**Product**
A small pump that lubricates machine tools. It bolts to a gearbox or motor bracket and feeds oil to gears, spindles and slides.

**Who needs it and why**
Machine builders with little room beside the drive. Oil lines get blocked, so the pump must protect itself and the line.

**Performance**
- At least 3.3 l/min at 1,500 rpm against 0.2 MPa
- Runs on four-pole motors: 1,500 rpm at 50 Hz, 1,800 rpm at 60 Hz
- Draws oil from 0.8 m below
- Limits line pressure to 0.3 MPa as delivered; the user can reset this from 0.15 to 0.5 MPa with the pump in place
- VG46 oil, -5 to 80 °C; no air drawn in, no oil let out

**Fits the machine**
- Recess 30 H7, 10 mm deep
- Three M6 hexagon bolts on a 60 mm circle, 120° apart, tightened with a 10 mm ring spanner
- Slotted coupling for an 8 mm shaft with flats 5 mm across; the shaft ends 19.5 mm from the mounting face and turns counter-clockwise seen from that end
- R 1/4 pipe unions for suction and delivery

**Size and mass**
- No more than 80 mm deep behind the mounting face
- Within 75 mm of the shaft axis all round, unions apart
- 1.2 kg at most

**Delivery**
- A permanent place for type and rating marks
- Ports closed against dirt, opened without tools

**Business**
- 4,000 a year
- Works cost €60 or less; tooling €15,000 or less in all

**Shop and suppliers**
We have presswork, gear cutting, grinding, broaching, and CNC milling and turning. Regular suppliers mould plastics and rubber, forge, wind springs, heat-treat, coat, and cast in sand, permanent moulds and pressure dies. None of them presses metal powder.

# The design

**What the oil asks for**

The flow target is 3.3 l/min at 1,500 rpm, or 2.2 cm³ a turn delivered. Leakage comes on top, so I aim for about 2.6 cm³ swept. The worst pressure is 0.5 MPa, the highest setting. The hydraulic torque there is 0.5 MPa × 2.66 cm³ / 2π = 0.21 N·m. Cold oil and seal drag add more, and I take 0.7 N·m as an estimate still to be tested.

**How large a rotor fits between the bolts**

I use a trochoid set: a four-lobed inner rotor turns a five-lobed outer one, with the axes 1.8 mm apart. Each shaft turn carries four chambers across. Each chamber changes by about 44 mm² over a 15 mm width, so the pump sweeps 4 × 44.3 × 15 = 2.66 cm³.

A flatter set, 10 mm wide, would shorten the pump. To sweep the same volume it must grow by √1.5, to a 33 mm pocket with 2.2 mm of offset, which reaches 18.7 mm from the shaft. The front mounting bolt needs a 10 mm radius flute, which leaves 20 mm of body there. The remaining 1.3 mm can't hold a seal. The 15 mm rotors need a 27 mm pocket that reaches 15.3 mm, so 4.7 mm of iron remains beside the flute.

**The relief valve lies across the end**

A valve in line with the shaft is simple to picture, but this one needs 73 mm from its oil passage to the end of its cap. Behind a 40 mm body that makes 113 mm, against 80 allowed. A separate valve in the pipe adds a housing and joints to the cost.

I therefore lay the valve across the cover. Its seat is 2 mm past the shaft axis, so the stack ends 64 mm out on one side. Two 5 mm drillings join it to the inlet and outlet kidneys, and bypassed oil never leaves the pump.

**Iron round steel rotors**

The rotors have 0.04 mm of end play. In an aluminium body, a 60 K rise would open it by 15 × 60 × 11.5e-6 = 0.01 mm. Leakage goes with the cube of the gap, so it would nearly double. Grey iron expands almost as steel does, and the mass limit allows it.

Iron also serves as the bearing. Pressure pushes the inner rotor sideways with up to 0.5 × 19.9 × 15 = 150 N. Even if the short cover journal took all of it, the bearing pressure would be 150 / (8 × 6.3) = 3 MPa, at 0.75 m/s in oil. I leave out bushes, which helps the cost; wear of the bare iron is still to be tested at 0.5 MPa and 1,800 rpm.

**A shaft that puts no thrust on the rotor**

The shaft is hardened C45. A 2 × 2 × 10 key drives the inner rotor, which slides on it. A pressed-on rotor would take any push from the coupling and rub on the cover. Here the shaft's own 9.5 mm collar meets the floor, its far end meets the cover, and it floats 0.15 mm each way.

**Outlet pressure stays off the lip seal**

Oil creeps along both journals. Behind the lip seal a 2.5 mm drilling returns it to the inlet. At the blind end, a 2.4 mm vent leads to the valve's suction side. Without that vent, 0.5 MPa on the 8 mm end would push the shaft outward with 25 N. The price is a single direction of rotation.

An O-ring of 1.9 mm cord in a 1.45 mm groove seals the cover with 24% squeeze. Pressure inside the 36.5 mm groove lifts the cover with about 520 N, or 174 N on each of three M5 screws, whose proof load is 8.2 kN in class 8.8.

**A valve that can be reset in place**

A 90° cone closes on the outer edge of a 60° seat, 6.6 mm across, which has 34.2 mm² of area. The spring gives 2.8 N/mm and is compressed 3.6 mm, so it holds 10.1 N and the valve cracks at 0.295 MPa. Moving the M4 screw 2.5 mm out gives 0.09 MPa; 2.5 mm in gives 0.50. There its head presses the locknut against the end of the spring nut and can go no further. A nut 1.5 mm shorter would let the screw go 4 mm in, to 0.62 MPa, a quarter above the rating.

At 0.3 mm of lift the slit is π × 6.6 × 0.3 × sin 45° = 4.4 mm². I estimate that this passes the whole flow; the stop allows 1.5 mm.

The screw pushes a loose plate, with no sliding seal to drag. A closed cap over the screw keeps air out, with an O-ring squeezed between its mouth and the spring nut.

**Making 4,000 a year**

- **Body and cover:** sand cast. Pressure dies would mean aluminium, and two sets would strain the tooling limit; sand patterns are cheap. All outer shapes draft away from the flange or the joint face, and the port bosses run down to the flange so that they don't undercut the mould. Journal, pocket and dowel holes are finished in one set-up. Grinding the joint face sets the rotor play.
- **Rotors:** sintering would suit them, but nobody we buy from presses powder. They are cut from 42CrMo4 bar, nitrided and ground, which asks for inside corners a cutter can follow.
- **Shaft and plunger:** turned, hardened and ground.
- **Spring nut and cap:** turned from 18 mm hexagon bar, with a relief at the nut's cap thread.
- **Spring plate:** turned from free-cutting steel.
- **Spring:** wound with closed ends.
- **Nameplate and port plugs:** stamped aluminium and moulded LDPE.

**Bought parts**

Screws, locknut, key, dowels, rivets, O-rings, brass sealing washer and the 8 × 22 × 7 lip seal are standard. The ports are tapped parallel, Rp 1/4, which takes the R 1/4 unions with sealant.

**Order of assembly**

1. Press the dowels into the body.
2. Lay the key in the shaft, slide on the inner rotor and lower both into the body.
3. Add the outer rotor, then the cover with its O-ring, and tighten the screws.
4. Press in the lip seal; ramps at the end of the flats lead its lip up.
5. Insert plunger and spring, then screw in the nut with its plate, O-ring and washer.
6. Fit the adjusting screw and locknut, and set the pressure with the cap on for each reading.
7. Rivet on the nameplate and plug the ports.

**Check against the brief**

- **Flow, 3.3 l/min:** to be tested. The rotors sweep 3.99 l/min at 1,500 rpm; I expect about 3.7 after leakage.
- **1,500 and 1,800 rpm:** to be tested, with cold oil too.
- **Suction from 0.8 m:** to be tested.
- **Pressure limit 0.3 MPa:** to be tested on the rig. The valve cracks at 0.295 MPa nominally, and 0.3 mm of lift adds 0.84 N, or 0.025 MPa, so each pump is set with its line blocked.
- **Protection when a line is blocked:** missed for the pump. The valve limits the pressure, but nothing yet keeps the pump from overheating.
- **Reset from 0.15 to 0.5 MPa:** the bottom is met by calculation, as the valve can be set to crack at 0.09. The top isn't shown: the stop gives 0.50 with a nominal spring, and a weak one falls short. The spring's tolerance and the nut's length must be settled before release, then tested with cold oil. With the cap off, air can enter past the screw, so it is turned with the pump stopped.
- **Oil, temperature and tightness:** to be tested.
- **Machine interfaces:** met: pilot 29.99 mm and 8 mm high, three 7 mm bolt holes on the 60 mm circle, shaft 7.98 mm, flats 4.93 mm, end at 19.5 mm, counter-clockwise drive, Rp 1/4 ports. Each bolt gives its spanner only part of a turn at a time.
- **Depth 80 mm:** met, 68.1 mm over the nameplate rivets.
- **Reach 75 mm:** met, 65.5 mm at the cap's end.
- **Mass 1.2 kg:** met, about 0.97 kg.
- **Place for marks:** met, a riveted plate 24 mm across.
- **Closed ports:** met; pulling the plugs by their rims with bare fingers is to be tested.
- **Cost and tooling:** not costed; parts and tools must be priced against €60 and €15,000 before release. Sand castings, plain iron journals and stock hexagon bar serve them; rotors cut from bar work against them.

One weak spot is my trade-off: the valve barrel overhangs one rear bolt, so its spanner must work from the side. Another is still unsolved: long bypassing heats the oil, with 20 W going into it at 0.3 MPa and 1,500 rpm. That warms 0.97 kg of iron by 20 × 60 / (0.97 × 460) = 2.7 K a minute at first, and twice that at 0.5 MPa and 1,800 rpm, so before release the pump still needs a thermal switch that stops the drive. Where it sits, at what temperature it trips and how it is wired to the drive must be worked out with the machine builder, then tried with the line blocked at 0.5 MPa and 1,800 rpm. The model doesn't have this switch. The adjusting screw has no scale, so it must be set by gauge. The spring's tolerance shifts the pressure at the screw's stop, which is still to be tried on a blocked line too. The pump must not run dry.

design.py (build123d, millimetres) builds the pieces and their assembly, and ends with product, the parts list, where each made piece names the folder of its shop programs. Its other words: bodies: what moves as one, the first standing still; joins: how the copies of a body hold; joints: a tree, each at 0 in the pose drawn; after: joints that move first; holds_by: the pair that keeps a setting, or hand, or load; loose: taken away before the rest moves; stops: copies that meet at the end of a range; couples: gears, screws, belts and cables; followers: pushed along until they touch; springs: their two ends; order: each copy with the way it comes from, and how far; show: about six seconds of the product at work; stands: false if it is held, hung or bolted down; mounted: what a wall, door or bench holds; comes_out: pulls right out; part_of: the larger machine; yearly: how many are made in a year; spec: the ratings, loads, sizes and flows of such a product.

FILE: design.py
"""Trochoid lubrication pump, 2.5 cm3 a turn, with a relief valve across its cover.

Seen from the shaft end it turns counter-clockwise, draws at the +x port and delivers at the -x port.
"""
import math

from build123d import *


# Castings
DRAFT, ARCH_DRAFT, SIDE_DRAFT = 1.5, 2, 3
STOCK, END_STOCK = 1.5, 2.4  # for machining; END_STOCK at the foot of a drafted end
BARREL_R, LOBE_R, BODY_H = 21, 5.5, 40
SCREW_R, SCREW_START = 22.5, 90

# Drive end: pilot 30 h7, three M6 hexagon bolts (ISO 4017) with washers on a 60 circle, lip seal 8 x 22 x 7
PILOT_D, PILOT_H, PILOT_CHAMFER = 29.99, 8, 0.5
BOLT_R, BOLT_START, BOLT_HOLE = 30, -90, 7
EAR_R, EAR_T, FLANGE_R, FLUTE_R = 7, 7, 27, 10  # the rear ears are rounded like the front one
BOLT_SEAT_D, BOLT_SEAT_Z = 17, 5.5  # the rear spot faces take a 10 mm ring spanner, which works from the side under the valve barrel
SEAL_D, SEAL_W, SEAL_DEPTH, SEAL_LEAD = 22, 7, 7.5, (0.3, 1)
DRAIN_D, DRAIN_AT = 2.5, (7.5, -3.5)  # from behind the seal to the inlet

PORT_X, PORT_Y, PORT_Z, PORT_BOSS_R = 34, -3.5, 13.5, 13.5
PORT_THREAD, PORT_PITCH, PORT_SINK = 13.157, 1.337, 14
PORT_THREAD_L, PORT_DRILL, PORT_DEPTH = 17, 11.5, 25.5  # 13 of full thread and the tap's lead; core to ISO 7-1

# Rotors, milled from bar for want of a powder press, and their pocket
LOBES, ECCENTRIC, LOBE_CIRCLE_R, TOOTH_R = 5, 1.8, 13.2, 5
POCKET_AT, MIDWAY = (0, -ECCENTRIC), (0, -ECCENTRIC / 2)
ROOT_R, ROOT_CORNER_R = 12, 2.6
POCKET_D, POCKET_DEPTH, JOURNAL_D = 27, 15, 8  # sweeps 2.66 cm3 a turn, about 2.5 after leakage at 0.5 MPa
TIP_PLAY, RIM_PLAY, END_PLAY, RIM_CHAMFER = 0.05, 0.1, 0.04, 0.3
ROTOR_D, ROTOR_W = POCKET_D - RIM_PLAY, POCKET_DEPTH - END_PLAY
FLOOR_Z = BODY_H - POCKET_DEPTH
KIDNEY_R, KIDNEY_W, KIDNEY_DEPTH, KIDNEY_ARC = 9, 5, 3, (-37, 60)
FEED_D, FEED_ANGLE = 7, -15
ORING_BORE, ORING_CORD = 33, 1.9
GROOVE_D, GROOVE_W, GROOVE_DEPTH, GROOVE_AT = 34, 2.5, 1.45, (0, -0.5)  # its outer wall grips the ring

# Shaft: 8 -0.011/-0.028, flats 5 -0.05/-0.09 for a slotted coupling
SHAFT_D, SHAFT_OUT, SHAFT_CHAMFER = 7.98, 19.5, 0.5
FLATS, FLATS_L = 4.93, 11.5
RAMP, SEAL_LAND_L = 30, 18.5  # the flats run out on a ramp that leads the seal's lip up
RUNNING_D, STUB_CHAMFER = 7.96, 1  # journals and rotor seat, 0.04 free in 8 H7
END_FLOAT = 0.15  # each way: the collar meets the pocket's floor, the end the cover, and the rotor takes no thrust
COLLAR_D, COLLAR_T, UNDERCUT_D, UNDERCUT_W = 9.5, 1.5, 7.6, 1.1
RECESS_D, RECESS_DEPTH = 9.8, 2  # room for the collar in the inner rotor
KEY_W, KEY_L, KEY_X, KEY_Z = 2, 10, 2.8, 53  # DIN 6885 A
KEYWAY_W, KEYWAY_X = 2.04, 5  # under a lobe; the rotor slides on the key
COLLAR_Z = SHAFT_OUT + FLOOR_Z + END_FLOAT

# Cover, measured from its joint face
COVER_T, RIB_W, RIB_H, SCREW_SEAT_D, SCREW_SEAT_Z = 10, 15, 20.5, 10, 20
BOSS_D, BOSS_H = 26.5, 26.5
PAD_R, PAD_ARC, PAD_W, PAD_H = 17.5, (-108, -72), 2.5, 0.6  # low cast pad between the front ribs
SCREW_D, SCREW_L, SCREW_HOLE = 5, 30, 5.5
SCREW_DRILL, SCREW_DRILL_L, SCREW_THREAD_L, SCREW_SINK = 4.2, 15, 13, 5.6
DOWEL_D, DOWEL_L, DOWEL_IN, DOWEL_DRILL, DOWEL_SLIP = 2.5, 10, 6, 2.4, 2.53  # H7/m6 in the body, shut in by the blind holes
DOWEL_R, DOWEL_ANGLE, DOWEL_SINK = 21.5, -15, 3
JOURNAL_DRILL, STUB_DEPTH, STUB_FLOOR = 7.8, 7, 7.5  # blind journal
SHAFT_L = SHAFT_OUT + BODY_H + STUB_FLOOR - END_FLOAT
VENT_D, VENT_AT = DOWEL_DRILL, (1.2, 2.2)  # from the shaft's end to the valve's suction side
PLATE_D, PLATE_T, PLATE_HOLE = 24, 0.5, 1.8
RIVET_D, RIVET_L, RIVET_X, RIVET_DEPTH = 1.6, 4, 9.5, 4.5

# Relief valve, along x: it returns oil from the outlet kidney to the inlet kidney
VALVE_Y, VALVE_Z, VALVE_R, VALVE_FACE_X = 5, 14, 11.5, 28
DOME_X = -4  # axis of the barrel's round closed end
VALVE_THREAD, VALVE_PITCH, VALVE_DRILL = 12, 1, 11
VALVE_THREAD_L, VALVE_DRILL_L, VALVE_SINK = 13.5, 15, 13
VALVE_BORE, PASSAGE_D, PASSAGE_END_X = 10, 6, -9
SEAT_D, SEAT_ANGLE, SEAT_X = 6.6, 60, -2  # steeper than the plunger's cone, which so seals on its outer edge
RISER_D, RISER_ANGLE = 5, 140  # from the kidneys up to the valve
WASHER_D, WASHER_HOLE, WASHER_T = 19, 12.2, 1.5
HEX = 18
HEX_FACE_D, HEX_CORNER_D, HEX_CHAMFER = 17.6, 21, 1
NUT_HEX_L, CAP_L, NUT_TURN, CAP_TURN = 10, 24.5, -8, -14
CAP_NOSE_L, CAP_NOSE_R = 5, 8.5
NUT_IN_L, NUT_OUT_L, NUT_BORE = 11.5, 10.5, 7
RELIEF_D, RELIEF_W, THREAD_CHAMFER = 8.5, 2, 0.7
CAP_THREAD, CAP_DRILL, CAP_THREAD_L, CAP_DEPTH = 10, 9, 14, 22.5
RING_BORE, RING_CORD, GLAND_D, GLAND_LEAD = 8.1, 1.6, 11, (0.2, 0.5)  # an O-ring in the thread relief seals the cap
PLUNGER_D, PLUNGER_L, NECK_D, NECK_L, TIP_D = 9.97, 18.5, 7.5, 6, 4
CUP_D, CUP_FLOOR, BLEED_D, BLEED_Z = 6.8, 10, 2, 3
SPRING_D, SPRING_WIRE, SPRING_COILS, SPRING_FREE, SPRING_L = 6.5, 0.8, 8, 21.8, 18.2  # 10.1 N on 34 mm2: cracks at 0.3 MPa
PISTON_D, PISTON_L, PISTON_CHAMFER, SPIGOT_D, SPIGOT_L = 6.9, 4.5, 0.3, 4.5, 3  # spring plate, free in its bore
ADJUSTER_D, ADJUSTER_L, ADJUSTER_PITCH = 4, 25, 0.7
ADJUST_OUT, ADJUST_IN = 2.5, 2.5  # in until the head presses the locknut on the spring nut, at 0.5 MPa
ADJUSTER_HOLE, ADJUSTER_THREAD_L, ADJUSTER_HEX, HEAD_H, LOCKNUT_H = 4.5, 8, 7, 2.8, 3.2
NUT_X = VALVE_FACE_X + WASHER_T
CAP_X = NUT_X + NUT_HEX_L
SPRING_X = SEAT_X + CUP_FLOOR
PISTON_X = SPRING_X + SPRING_L
TIP_X = PISTON_X + PISTON_L
NUT_BORE_END = TIP_X + ADJUST_OUT - NUT_X
LIFT = NUT_X - NUT_IN_L - SEAT_X - PLUNGER_L

# Shipping plug
PLUG_RIM_D, PLUG_RIM_T, PLUG_MOUTH_D, PLUG_HOLLOW_D = 17, 1.2, 11.2, 10
PLUG_L, PLUG_FLOOR, PLUG_TIP_D, PLUG_GRIP_D = 7, 1, 11.3, 11.7  # the taper wedges in the crests of the port's thread

DOWN = (Align.CENTER, Align.CENTER, Align.MAX)
UP = (Align.CENTER, Align.CENTER, Align.MIN)


def tan(degrees):
    return math.tan(math.radians(degrees))


def polar(radius, degrees, about=(0, 0)):
    return about[0] + radius * math.cos(math.radians(degrees)), about[1] + radius * math.sin(math.radians(degrees))


def on_kidney(degrees):
    """A point on the kidneys' centre line, whose centre lies midway between the rotors' axes."""
    return polar(KIDNEY_R, degrees, MIDWAY)


SCREW_AT = [polar(SCREW_R, SCREW_START + 120 * k) for k in range(3)]
BOLT_AT = [polar(BOLT_R, BOLT_START + 120 * k) for k in range(3)]
FEED_AT = [on_kidney(FEED_ANGLE), on_kidney(180 - FEED_ANGLE)]
RISER_AT = [on_kidney(KIDNEY_ARC[1]), on_kidney(RISER_ANGLE)]
DOWEL_AT = [polar(DOWEL_R, DOWEL_ANGLE), polar(DOWEL_R, 180 - DOWEL_ANGLE)]
RIVET_AT = [(-RIVET_X, 0), (RIVET_X, 0)]


def hole(d, depth, point=0, sink=0, sink_angle=90):
    """Cuts a hole down from each current place, with a drill's point of that angle and a countersink of that diameter."""
    Cylinder(d / 2, depth, align=DOWN, mode=Mode.SUBTRACT)
    if point:
        with Locations((0, 0, -depth)):
            Cone(0, d / 2, d / 2 / tan(point / 2), align=DOWN, mode=Mode.SUBTRACT)
    if sink:
        Cone(d / 2, sink / 2, (sink - d) / 2 / tan(sink_angle / 2), align=DOWN, mode=Mode.SUBTRACT)


def turned(*points):
    """A solid of revolution about z from its outline of (radius, z)."""
    with BuildPart() as piece:
        with BuildSketch(Plane.XZ):
            with BuildLine():
                Polyline(*points, close=True)
            make_face()
        revolve(axis=Axis.Z)
    return piece.part


def trigon(pitch_r, corner_r, side_r, start):
    """Three round corners on a pitch circle, joined by arcs whose middles lie at side_r."""
    gap = side_r - corner_r
    back = (pitch_r**2 - gap**2) / (2 * gap - pitch_r)
    with BuildSketch() as outline:
        for k in range(3):
            with PolarLocations(back, 1, start_angle=start + 120 * k):
                Circle(back + side_r, mode=Mode.INTERSECT if k else Mode.ADD)
        fillet(outline.vertices(), corner_r)
    return outline.sketch


def barrel_outline(below):
    """The outline that body and cover share at their joint, as the draft has grown it so far below."""
    grown = below * tan(DRAFT)
    return trigon(SCREW_R, LOBE_R + grown, BARREL_R + grown, SCREW_START)


def arch(radius, height):
    """A boss that stands on the parting: a round top about that height, on drafted sides."""
    x, y = polar(radius, ARCH_DRAFT, (0, height))
    foot = x + (y + STOCK) * tan(ARCH_DRAFT)
    with BuildSketch() as section:
        with BuildLine():
            ThreePointArc((x, y), (0, height + radius), (-x, y))
            Polyline((-x, y), (-foot, -STOCK), (foot, -STOCK), (x, y))
        make_face()
    return section.sketch


def kidneys():
    start, end = KIDNEY_ARC
    with BuildSketch() as ports:
        SlotArc(Edge.make_three_point_arc(on_kidney(start), on_kidney(0), on_kidney(end)), KIDNEY_W)
        mirror(about=Plane.YZ)
    return ports.sketch


PARTING = Plane.XY.offset(-STOCK)


def upright(face):
    return abs(face.normal_at().Z) < 0.01


def above_parting(edge):
    return edge.center().Z > 0


def body_casting():
    with BuildPart() as flange:
        with BuildSketch(PARTING):
            add(trigon(BOLT_R, EAR_R, FLANGE_R, BOLT_START))
        extrude(amount=EAR_T + STOCK, taper=SIDE_DRAFT)
        fillet(flange.edges().group_by(Axis.Z)[-1], 1.5)
    with BuildPart() as casting:
        with BuildSketch(PARTING) as outline:
            add(barrel_outline(BODY_H + STOCK))
            with Locations(BOLT_AT[0]):  # a flute clears the front bolt's head
                Circle(FLUTE_R - (BODY_H + STOCK) * tan(DRAFT), mode=Mode.SUBTRACT)
            fillet(outline.vertices().sort_by_distance(BOLT_AT[0])[:2], 2)
        extrude(amount=BODY_H + 2 * STOCK)
        draft(casting.faces().filter_by(upright), PARTING, DRAFT)
        with BuildSketch(Plane.YZ):
            with Locations((PORT_Y, 0)):
                add(arch(PORT_BOSS_R, PORT_Z))
        extrude(amount=PORT_X + END_STOCK, both=True)
        fillet(casting.edges(Select.NEW).filter_by(above_parting), 3)
        add(flange.part)
        fillet(casting.edges(Select.NEW).filter_by(above_parting), 2.5)
        draft(casting.faces().filter_by(Plane.YZ), PARTING, DRAFT)
        with Locations(PARTING):
            Cone(PILOT_D / 2 + STOCK, PILOT_D / 2 + STOCK + PILOT_H * tan(SIDE_DRAFT), PILOT_H, align=DOWN)
        fillet(casting.faces().filter_by(Plane.XY).sort_by(Axis.Z)[1].inner_wires()[0].edges(), 2)
    return casting.part


def make_body():
    """Origin: the shaft's axis on the flange face."""
    with BuildPart() as body:
        add(body_casting())
        with Locations((0, 0, BODY_H)):
            Box(2 * PORT_X, 4 * BOLT_R, BODY_H, align=DOWN, mode=Mode.INTERSECT)
        r, lead = SEAL_D / 2, SEAL_LEAD
        floor = SEAL_DEPTH - PILOT_H
        add(turned((0, 0), (PILOT_D / 2, 0), (PILOT_D / 2, PILOT_CHAMFER - PILOT_H), (PILOT_D / 2 - PILOT_CHAMFER, -PILOT_H),
                   (r + lead[0], -PILOT_H), (r, lead[1] - PILOT_H), (r, floor), (0, floor)))
        with Locations(Pos(0, 0, BODY_H)):
            hole(JOURNAL_D, BODY_H + PILOT_H)
            with Locations(POCKET_AT):
                hole(POCKET_D, POCKET_DEPTH)
            with Locations(FEED_AT):
                hole(FEED_D, BODY_H - PORT_Z, 140)
            with Locations(SCREW_AT):
                hole(SCREW_DRILL, SCREW_DRILL_L, 140)
                hole(SCREW_D, SCREW_THREAD_L, sink=SCREW_SINK)
            with Locations(DOWEL_AT):
                hole(DOWEL_D, DOWEL_IN + 0.5, sink=DOWEL_SINK)
                hole(DOWEL_DRILL, DOWEL_IN + 1.5, 140)
        with BuildSketch(Plane.XY.offset(FLOOR_Z)):
            add(kidneys())
        extrude(amount=-KIDNEY_DEPTH, mode=Mode.SUBTRACT)
        with Locations([Pos(at) * Rot(180, 0, 0) for at in BOLT_AT]):
            hole(BOLT_HOLE, EAR_T + 1)
        with Locations([Pos(side * PORT_X, PORT_Y, PORT_Z) * Rot(0, side * 90, 0) for side in (1, -1)]):
            hole(PORT_DRILL, PORT_DEPTH, 140)
            hole(PORT_THREAD, PORT_THREAD_L, sink=PORT_SINK)
        with Locations(Pos(*DRAIN_AT, floor) * Rot(180, 0, 0)):
            hole(DRAIN_D, PORT_Z - floor, 140)
        with Locations([Pos(*at, BOLT_SEAT_Z) for at in BOLT_AT[1:]]):
            Cylinder(BOLT_SEAT_D / 2, BODY_H, align=UP, mode=Mode.SUBTRACT)
    return body.part


def cover_casting():
    with BuildPart() as envelope:
        with BuildSketch(PARTING):
            add(barrel_outline(STOCK))
        extrude(amount=BOSS_H + 2 * STOCK)
        draft(envelope.faces().filter_by(upright), PARTING, DRAFT)
    with BuildPart() as barrel:
        with BuildSketch(Plane.YZ.offset(DOME_X)):
            with Locations((VALVE_Y, 0)):
                add(arch(VALVE_R, VALVE_Z))
        extrude(amount=VALVE_FACE_X + END_STOCK - DOME_X)
        draft(barrel.faces().sort_by(Axis.X)[-1], PARTING, DRAFT)
        with BuildSketch(Plane.YZ.shift_origin((0, VALVE_Y, 0)).offset(DOME_X)):
            add(arch(VALVE_R, VALVE_Z))
            split(bisect_by=Plane.YZ)
        revolve(axis=Axis((DOME_X, VALVE_Y, 0), (0, 0, 1)), revolution_arc=180)
    spread = (COVER_T + STOCK) * tan(SIDE_DRAFT)
    with BuildPart() as ribs:
        with BuildSketch(PARTING):
            with PolarLocations(SCREW_R - 3, 3, start_angle=SCREW_START):
                Rectangle(SCREW_R, RIB_W + 2 * spread)
            with Locations(SCREW_AT[2]):  # the rib beside the barrel runs into it
                Rectangle(RIB_W, RIB_W, align=(Align.CENTER, Align.MIN))
        extrude(amount=RIB_H + STOCK, taper=SIDE_DRAFT)
        add(envelope.part, mode=Mode.INTERSECT)
        fillet(ribs.edges().group_by(Axis.Z)[-1], 1.5)
    with BuildPart() as casting:
        with Locations(PARTING):
            foot, rise = BOSS_D / 2 + spread, BOSS_H + 2 * STOCK
            Cone(foot, foot - rise * tan(SIDE_DRAFT), rise, align=UP, rotation=(0, 0, -90))
        plate = split(envelope.part, Plane.XY.offset(COVER_T), Keep.BOTTOM, mode=Mode.PRIVATE)
        for feature, radius in ((barrel.part, 2.5), (ribs.part, 2), (plate, 1.5)):
            add(feature)
            fillet(casting.edges(Select.NEW).filter_by(above_parting), radius)
        with BuildSketch(Plane.XY.offset(COVER_T)):
            SlotArc(Edge.make_three_point_arc(*[polar(PAD_R, a) for a in (PAD_ARC[0], -90, PAD_ARC[1])]), PAD_W)
        extrude(amount=PAD_H, taper=15)
    return casting.part


def make_cover():
    """Origin: the shaft's axis on the joint face."""
    with BuildPart() as cover:
        add(cover_casting())
        Box(2 * VALVE_FACE_X, 4 * SCREW_R, BOSS_H, align=UP, mode=Mode.INTERSECT)
        with BuildSketch():
            add(kidneys())
        extrude(amount=KIDNEY_DEPTH, mode=Mode.SUBTRACT)
        with BuildSketch():
            with Locations(GROOVE_AT):
                Circle((GROOVE_D + GROOVE_W) / 2)
                Circle((GROOVE_D - GROOVE_W) / 2, mode=Mode.SUBTRACT)
        extrude(amount=GROOVE_DEPTH, mode=Mode.SUBTRACT)
        with Locations(Rot(180, 0, 0)):
            hole(JOURNAL_DRILL, STUB_FLOOR)
            hole(JOURNAL_D, STUB_DEPTH)
        with Locations([Pos(at) * Rot(180, 0, 0) for at in RISER_AT]):
            hole(RISER_D, VALVE_Z + 1, 140)
        with Locations([Pos(at) * Rot(180, 0, 0) for at in DOWEL_AT]):
            hole(DOWEL_SLIP, DOWEL_L - DOWEL_IN + 0.5, sink=DOWEL_SINK)
            hole(DOWEL_DRILL, DOWEL_L - DOWEL_IN + 1.5, 140)
        with Locations(Pos(VENT_AT) * Rot(180, 0, 0)):
            hole(VENT_D, VALVE_Z - PASSAGE_D / 2, 140)
        with Locations([Pos(*at, SCREW_SEAT_Z) for at in SCREW_AT]):
            hole(SCREW_HOLE, SCREW_SEAT_Z)
            Cylinder(SCREW_SEAT_D / 2, BOSS_H, align=UP, mode=Mode.SUBTRACT)
        with Locations([Pos(*at, BOSS_H) for at in RIVET_AT]):
            hole(RIVET_D, RIVET_DEPTH, 140)
        with Locations(Pos(VALVE_FACE_X, VALVE_Y, VALVE_Z) * Rot(0, 90, 0)):
            hole(VALVE_THREAD, VALVE_THREAD_L, sink=VALVE_SINK)
            hole(VALVE_DRILL, VALVE_DRILL_L)
            hole(VALVE_BORE, VALVE_FACE_X - SEAT_X - 0.5)
            hole(VALVE_BORE - 0.2, VALVE_FACE_X - SEAT_X)
        with Locations(Pos(SEAT_X, VALVE_Y, VALVE_Z) * Rot(0, 90, 0)):
            hole(PASSAGE_D, SEAT_X - PASSAGE_END_X, 140, SEAT_D, SEAT_ANGLE)
    return cover.part


def make_shaft():
    """Origin: the drive end."""
    r, run, cut, top = SHAFT_D / 2, RUNNING_D / 2, UNDERCUT_D / 2, COLLAR_Z + COLLAR_T
    with BuildPart() as shaft:
        add(turned((0, 0), (r - SHAFT_CHAMFER, 0), (r, SHAFT_CHAMFER), (r, SEAL_LAND_L), (run, SEAL_LAND_L),
                   (run, COLLAR_Z - UNDERCUT_W), (cut, COLLAR_Z - UNDERCUT_W), (cut, COLLAR_Z), (COLLAR_D / 2, COLLAR_Z),
                   (COLLAR_D / 2, top), (cut, top), (cut, top + UNDERCUT_W), (run, top + UNDERCUT_W),
                   (run, SHAFT_L - STUB_CHAMFER), (run - STUB_CHAMFER, SHAFT_L), (0, SHAFT_L)))
        with BuildSketch(Plane.XZ):
            Polygon((FLATS / 2, 0), (SHAFT_D, 0), (SHAFT_D, FLATS_L + (SHAFT_D - FLATS / 2) / tan(RAMP)), (FLATS / 2, FLATS_L), align=None)
            mirror(about=Plane.YZ)
        extrude(amount=SHAFT_D, both=True, mode=Mode.SUBTRACT)
        with BuildSketch(Plane.YZ.offset(KEY_X)):
            with Locations((0, KEY_Z)):
                SlotOverall(KEY_L, KEY_W, rotation=90)
        extrude(amount=KEY_W, mode=Mode.SUBTRACT)
    return shaft.part


def trochoid(degrees, inward):
    """The path of an outer lobe's centre round the inner rotor, offset toward the axis; a lobe points along +x."""
    place = Vector(polar(LOBE_CIRCLE_R, degrees)) + Vector(polar(ECCENTRIC, LOBES * degrees))
    normal = Vector(polar(LOBE_CIRCLE_R, degrees)) + Vector(polar(LOBES * ECCENTRIC, LOBES * degrees))
    return place - normal.normalized() * inward


def make_inner_rotor():
    with BuildPart() as rotor:
        with BuildSketch():
            with BuildLine():
                Spline([trochoid(a, TOOTH_R + TIP_PLAY) for a in range(0, 360, 3)], periodic=True)
            make_face()
            Circle(JOURNAL_D / 2, mode=Mode.SUBTRACT)
            Rectangle(KEYWAY_X, KEYWAY_W, align=(Align.MIN, Align.CENTER), mode=Mode.SUBTRACT)
        extrude(amount=ROTOR_W)
        Cylinder(RECESS_D / 2, RECESS_DEPTH, align=UP, mode=Mode.SUBTRACT)
    return rotor.part


def outer_teeth():
    """The outer rotor's opening: a round lobe points in from +y."""
    with BuildSketch() as opening:
        Circle(ROOT_R)
        with PolarLocations(LOBE_CIRCLE_R, LOBES, start_angle=90):
            Circle(TOOTH_R, mode=Mode.SUBTRACT)
        fillet(opening.vertices(), ROOT_CORNER_R)
    return opening.sketch


def make_outer_rotor():
    with BuildPart() as rotor:
        Cylinder(ROTOR_D / 2, ROTOR_W, align=UP)
        chamfer(rotor.edges().filter_by(GeomType.CIRCLE), RIM_CHAMFER)
        with BuildSketch():
            add(outer_teeth())
        extrude(amount=ROTOR_W, mode=Mode.SUBTRACT)
    return rotor.part


def make_plunger():
    """Origin: the seat's outer edge on its 90 degree cone."""
    seat, r = SEAT_D / 2, PLUNGER_D / 2
    with BuildPart() as plunger:
        add(turned((0, TIP_D / 2 - seat), (TIP_D / 2, TIP_D / 2 - seat), (NECK_D / 2, NECK_D / 2 - seat), (NECK_D / 2, NECK_L),
                   (r, NECK_L + r - NECK_D / 2), (r, PLUNGER_L), (0, PLUNGER_L)))
        with Locations((0, 0, PLUNGER_L)):
            hole(CUP_D, PLUNGER_L - CUP_FLOOR)
            hole(BLEED_D, PLUNGER_L - BLEED_Z + BLEED_D / 2, 140)  # vents the spring chamber to suction
        with Locations(Pos(r, 0, BLEED_Z) * Rot(0, 90, 0)):
            hole(BLEED_D, PLUNGER_D)
    return plunger.part


def make_spring():
    with BuildPart() as spring:
        Cylinder(SPRING_D / 2, SPRING_L, align=UP)
        Cylinder(SPRING_D / 2 - SPRING_WIRE, SPRING_L, align=UP, mode=Mode.SUBTRACT)
    return spring.part


def make_spring_plate():
    """Origin: the face that the spring bears on."""
    with BuildPart() as plate:
        Cylinder(PISTON_D / 2, PISTON_L, align=UP)
        Cylinder(SPIGOT_D / 2, SPIGOT_L, align=DOWN)
        rims = plate.edges().filter_by(GeomType.CIRCLE).sort_by(Axis.Z)
        chamfer([rims[0], rims[-1]], PISTON_CHAMFER)
    return plate.part


def hexagon(length, nose=False):
    """Hexagon bar whose corners are turned off at both ends: with a chamfer, or at its foot with a round nose."""
    face, corner = HEX_FACE_D / 2, HEX_CORNER_D / 2
    with BuildPart() as bar:
        with BuildSketch():
            RegularPolygon(HEX / 2, 6, major_radius=False)
        extrude(amount=length)
        with BuildSketch(Plane.XZ):
            with BuildLine():
                foot = RadiusArc((face, 0), (corner, CAP_NOSE_L), -CAP_NOSE_R) if nose else Line((face, 0), (corner, HEX_CHAMFER))
                Polyline(foot @ 1, (corner, length - HEX_CHAMFER), (face, length), (0, length), (0, 0), foot @ 0)
            make_face()
        revolve(axis=Axis.Z, mode=Mode.INTERSECT)
    return bar.part


def make_spring_nut():
    """Origin: the face that bears on the washer."""
    r, out, c, top = VALVE_THREAD / 2, CAP_THREAD / 2, THREAD_CHAMFER, NUT_HEX_L + NUT_OUT_L
    with BuildPart() as nut:
        add(hexagon(NUT_HEX_L))
        add(turned((0, -NUT_IN_L), (r - c, -NUT_IN_L), (r, c - NUT_IN_L), (r, 0), (RELIEF_D / 2, 0), (RELIEF_D / 2, NUT_HEX_L + RELIEF_W),
                   (out, NUT_HEX_L + RELIEF_W), (out, top - c), (out - c, top), (0, top)))
        r = NUT_BORE / 2
        add(turned((0, -NUT_IN_L), (r + SEAL_LEAD[0], -NUT_IN_L), (r, SEAL_LEAD[1] - NUT_IN_L), (r, NUT_BORE_END), (0, NUT_BORE_END)), mode=Mode.SUBTRACT)
        with Locations((0, 0, top)):
            hole(ADJUSTER_D, top)
        with Locations((0, 0, top - ADJUSTER_THREAD_L)):
            hole(ADJUSTER_HOLE, top)
    return nut.part


def make_cap():
    """Origin: the open end."""
    with BuildPart() as cap:
        add(hexagon(CAP_L, nose=True))
        with Locations(Rot(180, 0, 0)):
            hole(CAP_DRILL, CAP_DEPTH)
            hole(CAP_THREAD, CAP_THREAD_L)
        r, lead = GLAND_D / 2, GLAND_LEAD
        add(turned((0, 0), (r + lead[0], 0), (r, lead[1]), (r, RELIEF_W), (0, RELIEF_W)), mode=Mode.SUBTRACT)
    return cap.part


def make_nameplate():
    with BuildPart() as plate:
        with BuildSketch():
            Circle(PLATE_D / 2)
            with GridLocations(2 * RIVET_X, 0, 2, 1):
                Circle(PLATE_HOLE / 2, mode=Mode.SUBTRACT)
        extrude(amount=PLATE_T)
    return plate.part


def make_plug():
    """Origin: the rim's underside. A thin push-in taper, centred by a cone in the port's countersink."""
    tip, grip, sink = PLUG_TIP_D / 2, PLUG_GRIP_D / 2, PORT_SINK / 2
    inside, floor = PLUG_HOLLOW_D / 2, PLUG_FLOOR - PLUG_L
    with BuildPart() as plug:
        with BuildSketch(Plane.XZ) as section:
            with BuildLine():
                Polyline((0, -PLUG_L), (tip, -PLUG_L), (grip, grip - sink), (sink, 0), (PLUG_RIM_D / 2, 0), (PLUG_RIM_D / 2 - 0.1, PLUG_RIM_T),
                         (PLUG_MOUTH_D / 2, PLUG_RIM_T), (inside, -PLUG_RIM_T), (inside - 0.2, floor), (0, floor), close=True)
            make_face()
            for corner in ((inside, floor), (tip, -PLUG_L)):
                fillet(section.vertices().sort_by_distance(corner)[0], 0.8)
        revolve(axis=Axis.Z)
    return plug.part


# Bought parts

def make_cover_screw():  # ISO 4762 M5
    with BuildPart() as screw:
        Cylinder(4.25, SCREW_D, align=UP)
        fillet(screw.edges().sort_by(Axis.Z)[-1], 0.6)
        Cylinder(SCREW_D / 2, SCREW_L, align=DOWN)
        chamfer(screw.edges().sort_by(Axis.Z)[0], 0.6)
        with BuildSketch(Plane.XY.offset(SCREW_D)):
            RegularPolygon(2, 6, major_radius=False)
        extrude(amount=-2.75, mode=Mode.SUBTRACT)
        with Locations((0, 0, SCREW_D)):
            Cone(1.9, 2.6, 0.5, align=DOWN, mode=Mode.SUBTRACT)
    return screw.part


def small_hexagon(height):
    r = ADJUSTER_HEX / 2
    with BuildPart() as head:
        with BuildSketch():
            RegularPolygon(r, 6, major_radius=False)
        extrude(amount=height)
        add(turned((0, 0), (r, 0), (r + 0.6, 0.45), (r + 0.6, height - 0.45), (r, height), (0, height)), mode=Mode.INTERSECT)
    return head.part


def make_adjusting_screw():  # ISO 4017 M4
    with BuildPart() as screw:
        add(small_hexagon(HEAD_H))
        Cylinder(ADJUSTER_D / 2, ADJUSTER_L, align=DOWN)
        chamfer(screw.edges().sort_by(Axis.Z)[0], 0.5)
    return screw.part


def make_locknut():  # ISO 4032 M4
    with BuildPart() as nut:
        add(small_hexagon(LOCKNUT_H))
        Hole(ADJUSTER_D / 2)
    return nut.part


def make_dowel():  # ISO 8734
    with BuildPart() as pin:
        Cylinder(DOWEL_D / 2, DOWEL_L, align=UP)
        chamfer(pin.edges().filter_by(GeomType.CIRCLE), 0.15)
    return pin.part


def make_key():  # DIN 6885 A
    with BuildPart() as key:
        with BuildSketch():
            SlotOverall(KEY_L, KEY_W)
        extrude(amount=KEY_W)
        chamfer(key.edges().filter_by(Plane.XY), 0.2)
    return key.part


def make_rivet():  # ISO 8746 grooved pin, drawn as driven, without the ridges that grip its hole
    with BuildPart() as rivet:
        with BuildSketch(Plane.XZ):
            with BuildLine():
                TangentArc((0, 1.1), (1.5, 0), tangent=(1, 0))
                Polyline((1.5, 0), (RIVET_D / 2, 0), (RIVET_D / 2, 0.5 - RIVET_L), (0.6, -RIVET_L), (0, -RIVET_L), (0, 1.1))
            make_face()
        revolve(axis=Axis.Z)
    return rivet.part


def make_washer():
    with BuildPart() as washer:
        Cylinder(WASHER_D / 2, WASHER_T, align=UP)
        Hole(WASHER_HOLE / 2)
        chamfer(washer.edges().filter_by(GeomType.CIRCLE), 0.15)
    return washer.part


def make_o_ring(bore, cord):
    with BuildPart() as ring:
        Torus((bore + cord) / 2, cord / 2)
    return ring.part


def make_lip_seal():
    """Origin: the air side; the lip faces the oil. Lip and rubber rim are drawn into what they press."""
    r, out = SHAFT_D / 2 - 0.2, SEAL_D / 2 + 0.1
    return turned((out - 0.5, 0), (out, 0.7), (out, 6.3), (out - 0.5, SEAL_W), (out - 1.7, SEAL_W), (out - 2, 2), (r + 2.1, 2), (r + 1.8, 3),
                  (r + 2.9, 4.6), (r + 2.1, 6.6), (r + 1.6, 6.6), (r, 5), (r + 1.4, 2), (r + 1.5, 0))


FLANGE = SHAFT_OUT
JOINT = FLANGE + BODY_H
ROTORS = FLANGE + FLOOR_Z + END_PLAY / 2
VALVE = JOINT + VALVE_Z
PORTS = FLANGE + PORT_Z


def in_valve(x, turn=0):
    return Pos(x, VALVE_Y, VALVE) * Rot(0, 90, 0) * Rot(0, 0, turn)


if __name__ == "__main__":
    screw, dowel, rivet, plug = make_cover_screw(), make_dowel(), make_rivet(), make_plug()
    assembly = Compound(children=[
        Pos(0, 0, FLANGE) * make_body(),  # Body-1
        Pos(0, 0, JOINT) * make_cover(),  # Cover-1
        Pos(0, 0, 0) * make_shaft(),  # Shaft-1
        Pos(0, 0, ROTORS) * make_inner_rotor(),  # Inner rotor-1
        Pos(*POCKET_AT, ROTORS) * Rot(0, 0, 180 / LOBES) * make_outer_rotor(),  # Outer rotor-1
        Pos(KEY_X, 0, KEY_Z) * Rot(0, 90, 0) * make_key(),  # Key-1
        Pos(0, 0, FLANGE - PILOT_H + SEAL_DEPTH - SEAL_W) * make_lip_seal(),  # Lip seal-1
        Pos(*GROOVE_AT, JOINT + GROOVE_DEPTH / 2) * make_o_ring(ORING_BORE, ORING_CORD),  # Cover O-ring-1
        *[Pos(*at, JOINT - DOWEL_IN) * dowel for at in DOWEL_AT],  # Dowel
        *[Pos(*at, JOINT + SCREW_SEAT_Z) * screw for at in SCREW_AT],  # Cover screw
        Pos(0, 0, JOINT + BOSS_H) * make_nameplate(),  # Nameplate-1
        *[Pos(*at, JOINT + BOSS_H + PLATE_T) * rivet for at in RIVET_AT],  # Drive rivet
        in_valve(SEAT_X) * make_plunger(),  # Plunger-1
        in_valve(SPRING_X) * make_spring(),  # Valve spring-1
        in_valve(PISTON_X) * make_spring_plate(),  # Spring plate-1
        in_valve(VALVE_FACE_X) * make_washer(),  # Sealing washer-1
        in_valve(NUT_X, NUT_TURN) * make_spring_nut(),  # Spring nut-1
        in_valve(TIP_X + ADJUSTER_L) * make_adjusting_screw(),  # Adjusting screw-1
        in_valve(CAP_X + NUT_OUT_L) * make_locknut(),  # Locknut-1
        in_valve(CAP_X + RELIEF_W / 2) * make_o_ring(RING_BORE, RING_CORD),  # Cap O-ring-1
        in_valve(CAP_X, CAP_TURN) * make_cap(),  # Valve cap-1
        *[Pos(side * PORT_X, PORT_Y, PORTS) * Rot(0, side * 90, 0) * plug for side in (1, -1)],  # Shipping plug
    ])


def thread(male, d, pitch, start, end):
    return {"male": male, "d": d, "pitch": pitch, "from": start, "to": end}


def on_valve(x):
    return [x, VALVE_Y, VALVE]


X, BACK_X, Z, BACK_Z = [1, 0, 0], [-1, 0, 0], [0, 0, 1], [0, 0, -1]
CAP_OFF, TURNS = 360 * NUT_OUT_L / VALVE_PITCH, 360 * ADJUST_IN / ADJUSTER_PITCH
SCREW_OUT, PLUG_OUT = 360 * ADJUSTER_L / ADJUSTER_PITCH, PLUG_L + 1
IN_PORT, OUT_PORT = ([side * (PORT_X - PLUG_L - 2), PORT_Y, PORTS] for side in (1, -1))

product = {
    "name": "Trochoid lubrication pump with relief valve",
    "yearly": 4000,
    "pieces": {  # the black of castings and spring is phosphate and oil
        "Body": {"folder": "body", "material": "cast iron", "finish": "blackened steel",
                 "threads": [thread(False, PORT_THREAD, PORT_PITCH, [s * PORT_X, PORT_Y, PORT_Z], [s * (PORT_X - PORT_THREAD_L), PORT_Y, PORT_Z]) for s in (1, -1)]},
        "Cover": {"folder": "cover", "material": "cast iron", "finish": "blackened steel",
                  "threads": [thread(False, VALVE_THREAD, VALVE_PITCH, [VALVE_FACE_X, VALVE_Y, VALVE_Z], [VALVE_FACE_X - VALVE_THREAD_L, VALVE_Y, VALVE_Z])]},
        "Shaft": {"folder": "shaft", "material": "steel C45", "finish": "ground steel"},
        "Inner rotor": {"folder": "inner_rotor", "material": "alloy steel 42CrMo4", "finish": "ground steel"},
        "Outer rotor": {"folder": "outer_rotor", "material": "alloy steel 42CrMo4", "finish": "ground steel"},
        "Plunger": {"folder": "plunger", "material": "alloy steel 42CrMo4", "finish": "ground steel"},
        "Valve spring": {"folder": "valve_spring", "material": "spring steel", "finish": "blackened steel"},
        "Spring plate": {"folder": "spring_plate", "material": "free-cutting steel 11SMnPb30", "finish": "blackened steel"},
        "Spring nut": {"folder": "spring_nut", "material": "free-cutting steel 11SMnPb30", "finish": "blackened steel",
                       "threads": [thread(True, VALVE_THREAD, VALVE_PITCH, [0, 0, -NUT_IN_L], [0, 0, -WASHER_T]),
                                   thread(True, CAP_THREAD, VALVE_PITCH, [0, 0, NUT_HEX_L + NUT_OUT_L], [0, 0, NUT_HEX_L + RELIEF_W]),
                                   thread(False, ADJUSTER_D, ADJUSTER_PITCH, [0, 0, NUT_HEX_L + NUT_OUT_L], [0, 0, NUT_HEX_L + NUT_OUT_L - ADJUSTER_THREAD_L])]},
        "Valve cap": {"folder": "valve_cap", "material": "free-cutting steel 11SMnPb30", "finish": "blackened steel",
                      "threads": [thread(False, CAP_THREAD, VALVE_PITCH, [0, 0, RELIEF_W], [0, 0, CAP_THREAD_L])]},
        "Nameplate": {"folder": "nameplate", "material": "aluminium 5052-H32", "finish": "#7380bd paint"},
        "Shipping plug": {"folder": "shipping_plug", "material": "LDPE", "finish": "#d8201a plastic"},
        "Cover screw": {"bought": f"ISO4762 M{SCREW_D}x{SCREW_L}", "finish": "blackened steel"},
        "Adjusting screw": {"bought": f"ISO4017 M{ADJUSTER_D}x{ADJUSTER_L}", "finish": "blackened steel"},
        "Locknut": {"bought": f"ISO4032 M{ADJUSTER_D}"},
        "Key": {"bought": "parallel key DIN6885 A 2 x 2 x 10, steel C45", "material": "steel C45", "finish": "bright steel", "grams": 0.3},
        "Dowel": {"bought": "hardened dowel pin 2.5 m6 x 10, steel, ISO 8734", "material": "hardened steel, 60 HRC", "finish": "ground steel", "grams": 0.39},
        "Drive rivet": {"bought": "grooved pin 1.6 x 4, round head, steel, ISO 8746", "material": "mild steel", "finish": "zinc steel", "grams": 0.09},
        "Sealing washer": {"bought": "flat sealing ring 12 x 19 x 1.5, soft brass, for M12", "material": "brass, annealed", "finish": "brass", "grams": 2.1},
        "Lip seal": {"bought": "rotary shaft seal 8 x 22 x 7, type A, nbr", "material": "rubber NBR", "finish": "black rubber", "grams": 5.1},
        "Cover O-ring": {"bought": f"ORING {ORING_BORE}x{ORING_CORD}", "material": "rubber NBR"},
        "Cap O-ring": {"bought": f"ORING {RING_BORE}x{RING_CORD}", "material": "rubber NBR"},
    },
    "bodies": {
        "housing": ["Body-1"],
        "shaft": ["Shaft-1", "Inner rotor-1", "Key-1"],
        "outer rotor": ["Outer rotor-1"],
        "plunger": ["Plunger-1"],
        "spring plate": ["Spring plate-1"],
        "adjuster": ["Adjusting screw-1"],
        "locknut": ["Locknut-1"],
        "cap": ["Valve cap-1"],
        "inlet plug": ["Shipping plug-1"],
        "outlet plug": ["Shipping plug-2"],
    },
    "joins": [
        ["Lip seal-1", "Body-1", "press"],
        *[[f"Drive rivet-{k}", "Cover-1", "press"] for k in (1, 2)],
    ],
    "joints": [
        {"name": "drive", "type": "hinge", "on": "housing", "moves": "shaft", "at": [0, 0, ROTORS], "axis": BACK_Z},
        {"name": "outer rotor", "type": "hinge", "on": "housing", "moves": "outer rotor", "at": [*POCKET_AT, ROTORS], "axis": BACK_Z},
        {"name": "relief", "type": "slide", "on": "housing", "moves": "plunger", "at": on_valve(SEAT_X + NECK_L), "axis": X, "range": [0, LIFT], "holds_by": "load"},
        {"name": "cap", "type": "screw", "on": "housing", "moves": "cap", "at": on_valve(CAP_X), "axis": X, "pitch": VALVE_PITCH,
         "range": [0, CAP_OFF], "comes_out": True},
        {"name": "setting", "type": "screw", "on": "housing", "moves": "adjuster", "at": on_valve(CAP_X), "axis": X, "pitch": ADJUSTER_PITCH,
         "range": [-TURNS, SCREW_OUT], "comes_out": True, "after": {"cap": CAP_OFF, "locknut": TURNS}, "holds_by": ["Locknut-1", "Spring nut-1"]},
        {"name": "locknut", "type": "screw", "on": "adjuster", "moves": "locknut", "at": on_valve(CAP_X + NUT_OUT_L), "axis": X, "pitch": ADJUSTER_PITCH,
         "range": [0, TURNS], "after": {"cap": CAP_OFF}},
        {"name": "spring plate", "type": "slide", "on": "housing", "moves": "spring plate", "at": on_valve(PISTON_X), "axis": X, "range": [-ADJUST_IN, ADJUST_OUT]},
        # the plugs only keep dirt out, and are pulled before the pump is piped up
        *[{"name": name, "type": "slide", "on": "housing", "moves": name, "at": [s * PORT_X, PORT_Y, PORTS], "axis": [s, 0, 0],
           "range": [0, PLUG_OUT], "loose": True} for name, s in (("inlet plug", 1), ("outlet plug", -1))],
    ],
    "stops": [
        {"joint": "relief", "at": 0, "between": ["Plunger-1", "Cover-1"]},
        {"joint": "relief", "at": LIFT, "between": ["Plunger-1", "Spring nut-1"]},
        {"joint": "locknut", "at": TURNS, "between": ["Locknut-1", "Adjusting screw-1"]},
        {"joint": "setting", "at": -TURNS, "between": ["Locknut-1", "Spring nut-1"]},
        {"joint": "spring plate", "at": ADJUST_OUT, "between": ["Spring plate-1", "Spring nut-1"]},
    ],
    "couples": [{"follows": "outer rotor", "drive": "drive", "ratio": (LOBES - 1) / LOBES, "between": ["Outer rotor-1", "Inner rotor-1"]}],
    "followers": [{"joint": "spring plate", "between": ["Spring plate-1", "Adjusting screw-1"], "toward": 1}],
    "springs": [{"copy": "Valve spring-1", "from": ["plunger", on_valve(SPRING_X)], "to": ["spring plate", on_valve(PISTON_X)]}],
    "order": [
        {"put": ["Body-1"]},
        {"put": ["Dowel-1", "Dowel-2"], "from": Z, "travel": 15},
        {"group": "rotor shaft", "steps": [
            {"put": ["Shaft-1"]},
            {"put": ["Key-1"], "from": X, "travel": 5},
            {"put": ["Inner rotor-1"], "from": Z, "travel": 25}]},
        {"put": ["@rotor shaft"], "from": Z, "travel": 70},
        {"put": ["Outer rotor-1"], "from": Z, "travel": 25},
        {"group": "cover", "steps": [
            {"put": ["Cover-1"]},
            {"put": ["Cover O-ring-1"], "from": BACK_Z, "travel": 8}]},
        {"put": ["@cover"], "from": Z, "travel": 15},
        {"put": ["Cover screw-1", "Cover screw-2", "Cover screw-3"], "from": Z, "travel": 45},
        {"put": ["Lip seal-1"], "from": BACK_Z, "travel": 25},
        {"put": ["Plunger-1"], "from": X, "travel": 40},
        {"put": ["Valve spring-1"], "from": X, "travel": 30},
        {"group": "spring nut", "steps": [
            {"put": ["Spring nut-1"]},
            {"put": ["Spring plate-1"], "from": BACK_X, "travel": 20},
            {"put": ["Cap O-ring-1"], "from": X, "travel": 12},
            {"put": ["Sealing washer-1"], "from": BACK_X, "travel": 15}]},
        {"put": ["@spring nut"], "from": X, "travel": 20},
        {"group": "adjuster", "steps": [
            {"put": ["Adjusting screw-1"]},
            {"put": ["Locknut-1"], "from": BACK_X, "travel": 25}]},
        {"put": ["@adjuster"], "from": X, "travel": 20},
        {"put": ["Valve cap-1"], "from": X, "travel": 20},
        {"put": ["Nameplate-1"], "from": Z, "travel": 10},
        {"put": ["Drive rivet-1", "Drive rivet-2"], "from": Z, "travel": 10},
        {"put": ["Shipping plug-1"], "from": X, "travel": 12},
        {"put": ["Shipping plug-2"], "from": BACK_X, "travel": 12},
    ],
    "show": [
        {"move": {"inlet plug": PLUG_OUT, "outlet plug": PLUG_OUT}, "seconds": 1},
        {"move": {"drive": 720}, "seconds": 3, "steady": True},
        {"move": {"drive": 1080, "relief": LIFT}, "seconds": 1.5, "steady": True},
        {"move": {"drive": 1440, "relief": 0}, "seconds": 1.5, "steady": True},
    ],
    "stands": False,
    "mounted": ["Body-1"],
    "part_of": "machine tool lubrication system",
    "spec": {
        "grams": 970,
        "mates": [["Body-1", "G1/4 port", [s * PORT_X, PORT_Y, PORTS], [s, 0, 0]] for s in (1, -1)]
                 + [["Body-1", "PCD 60"], ["Body-1", "pilot 30 h7"], ["Shaft-1", "shaft 8 with flats 5"]],
        "loads": [{"in": "Body-1", "bar": 5}, {"in": "Cover-1", "bar": 5}, {"joint": "drive", "newton_metres": 0.7}],
        # the relief path; from inlet to outlet the oil travels shut in between the lobes
        "flows": [{"of": "mineral oil", "bar": 5, "in": OUT_PORT, "out": IN_PORT, "open": {"relief": LIFT}, "shut": {"relief": 0}, "bore": 2.4}],
    },
}
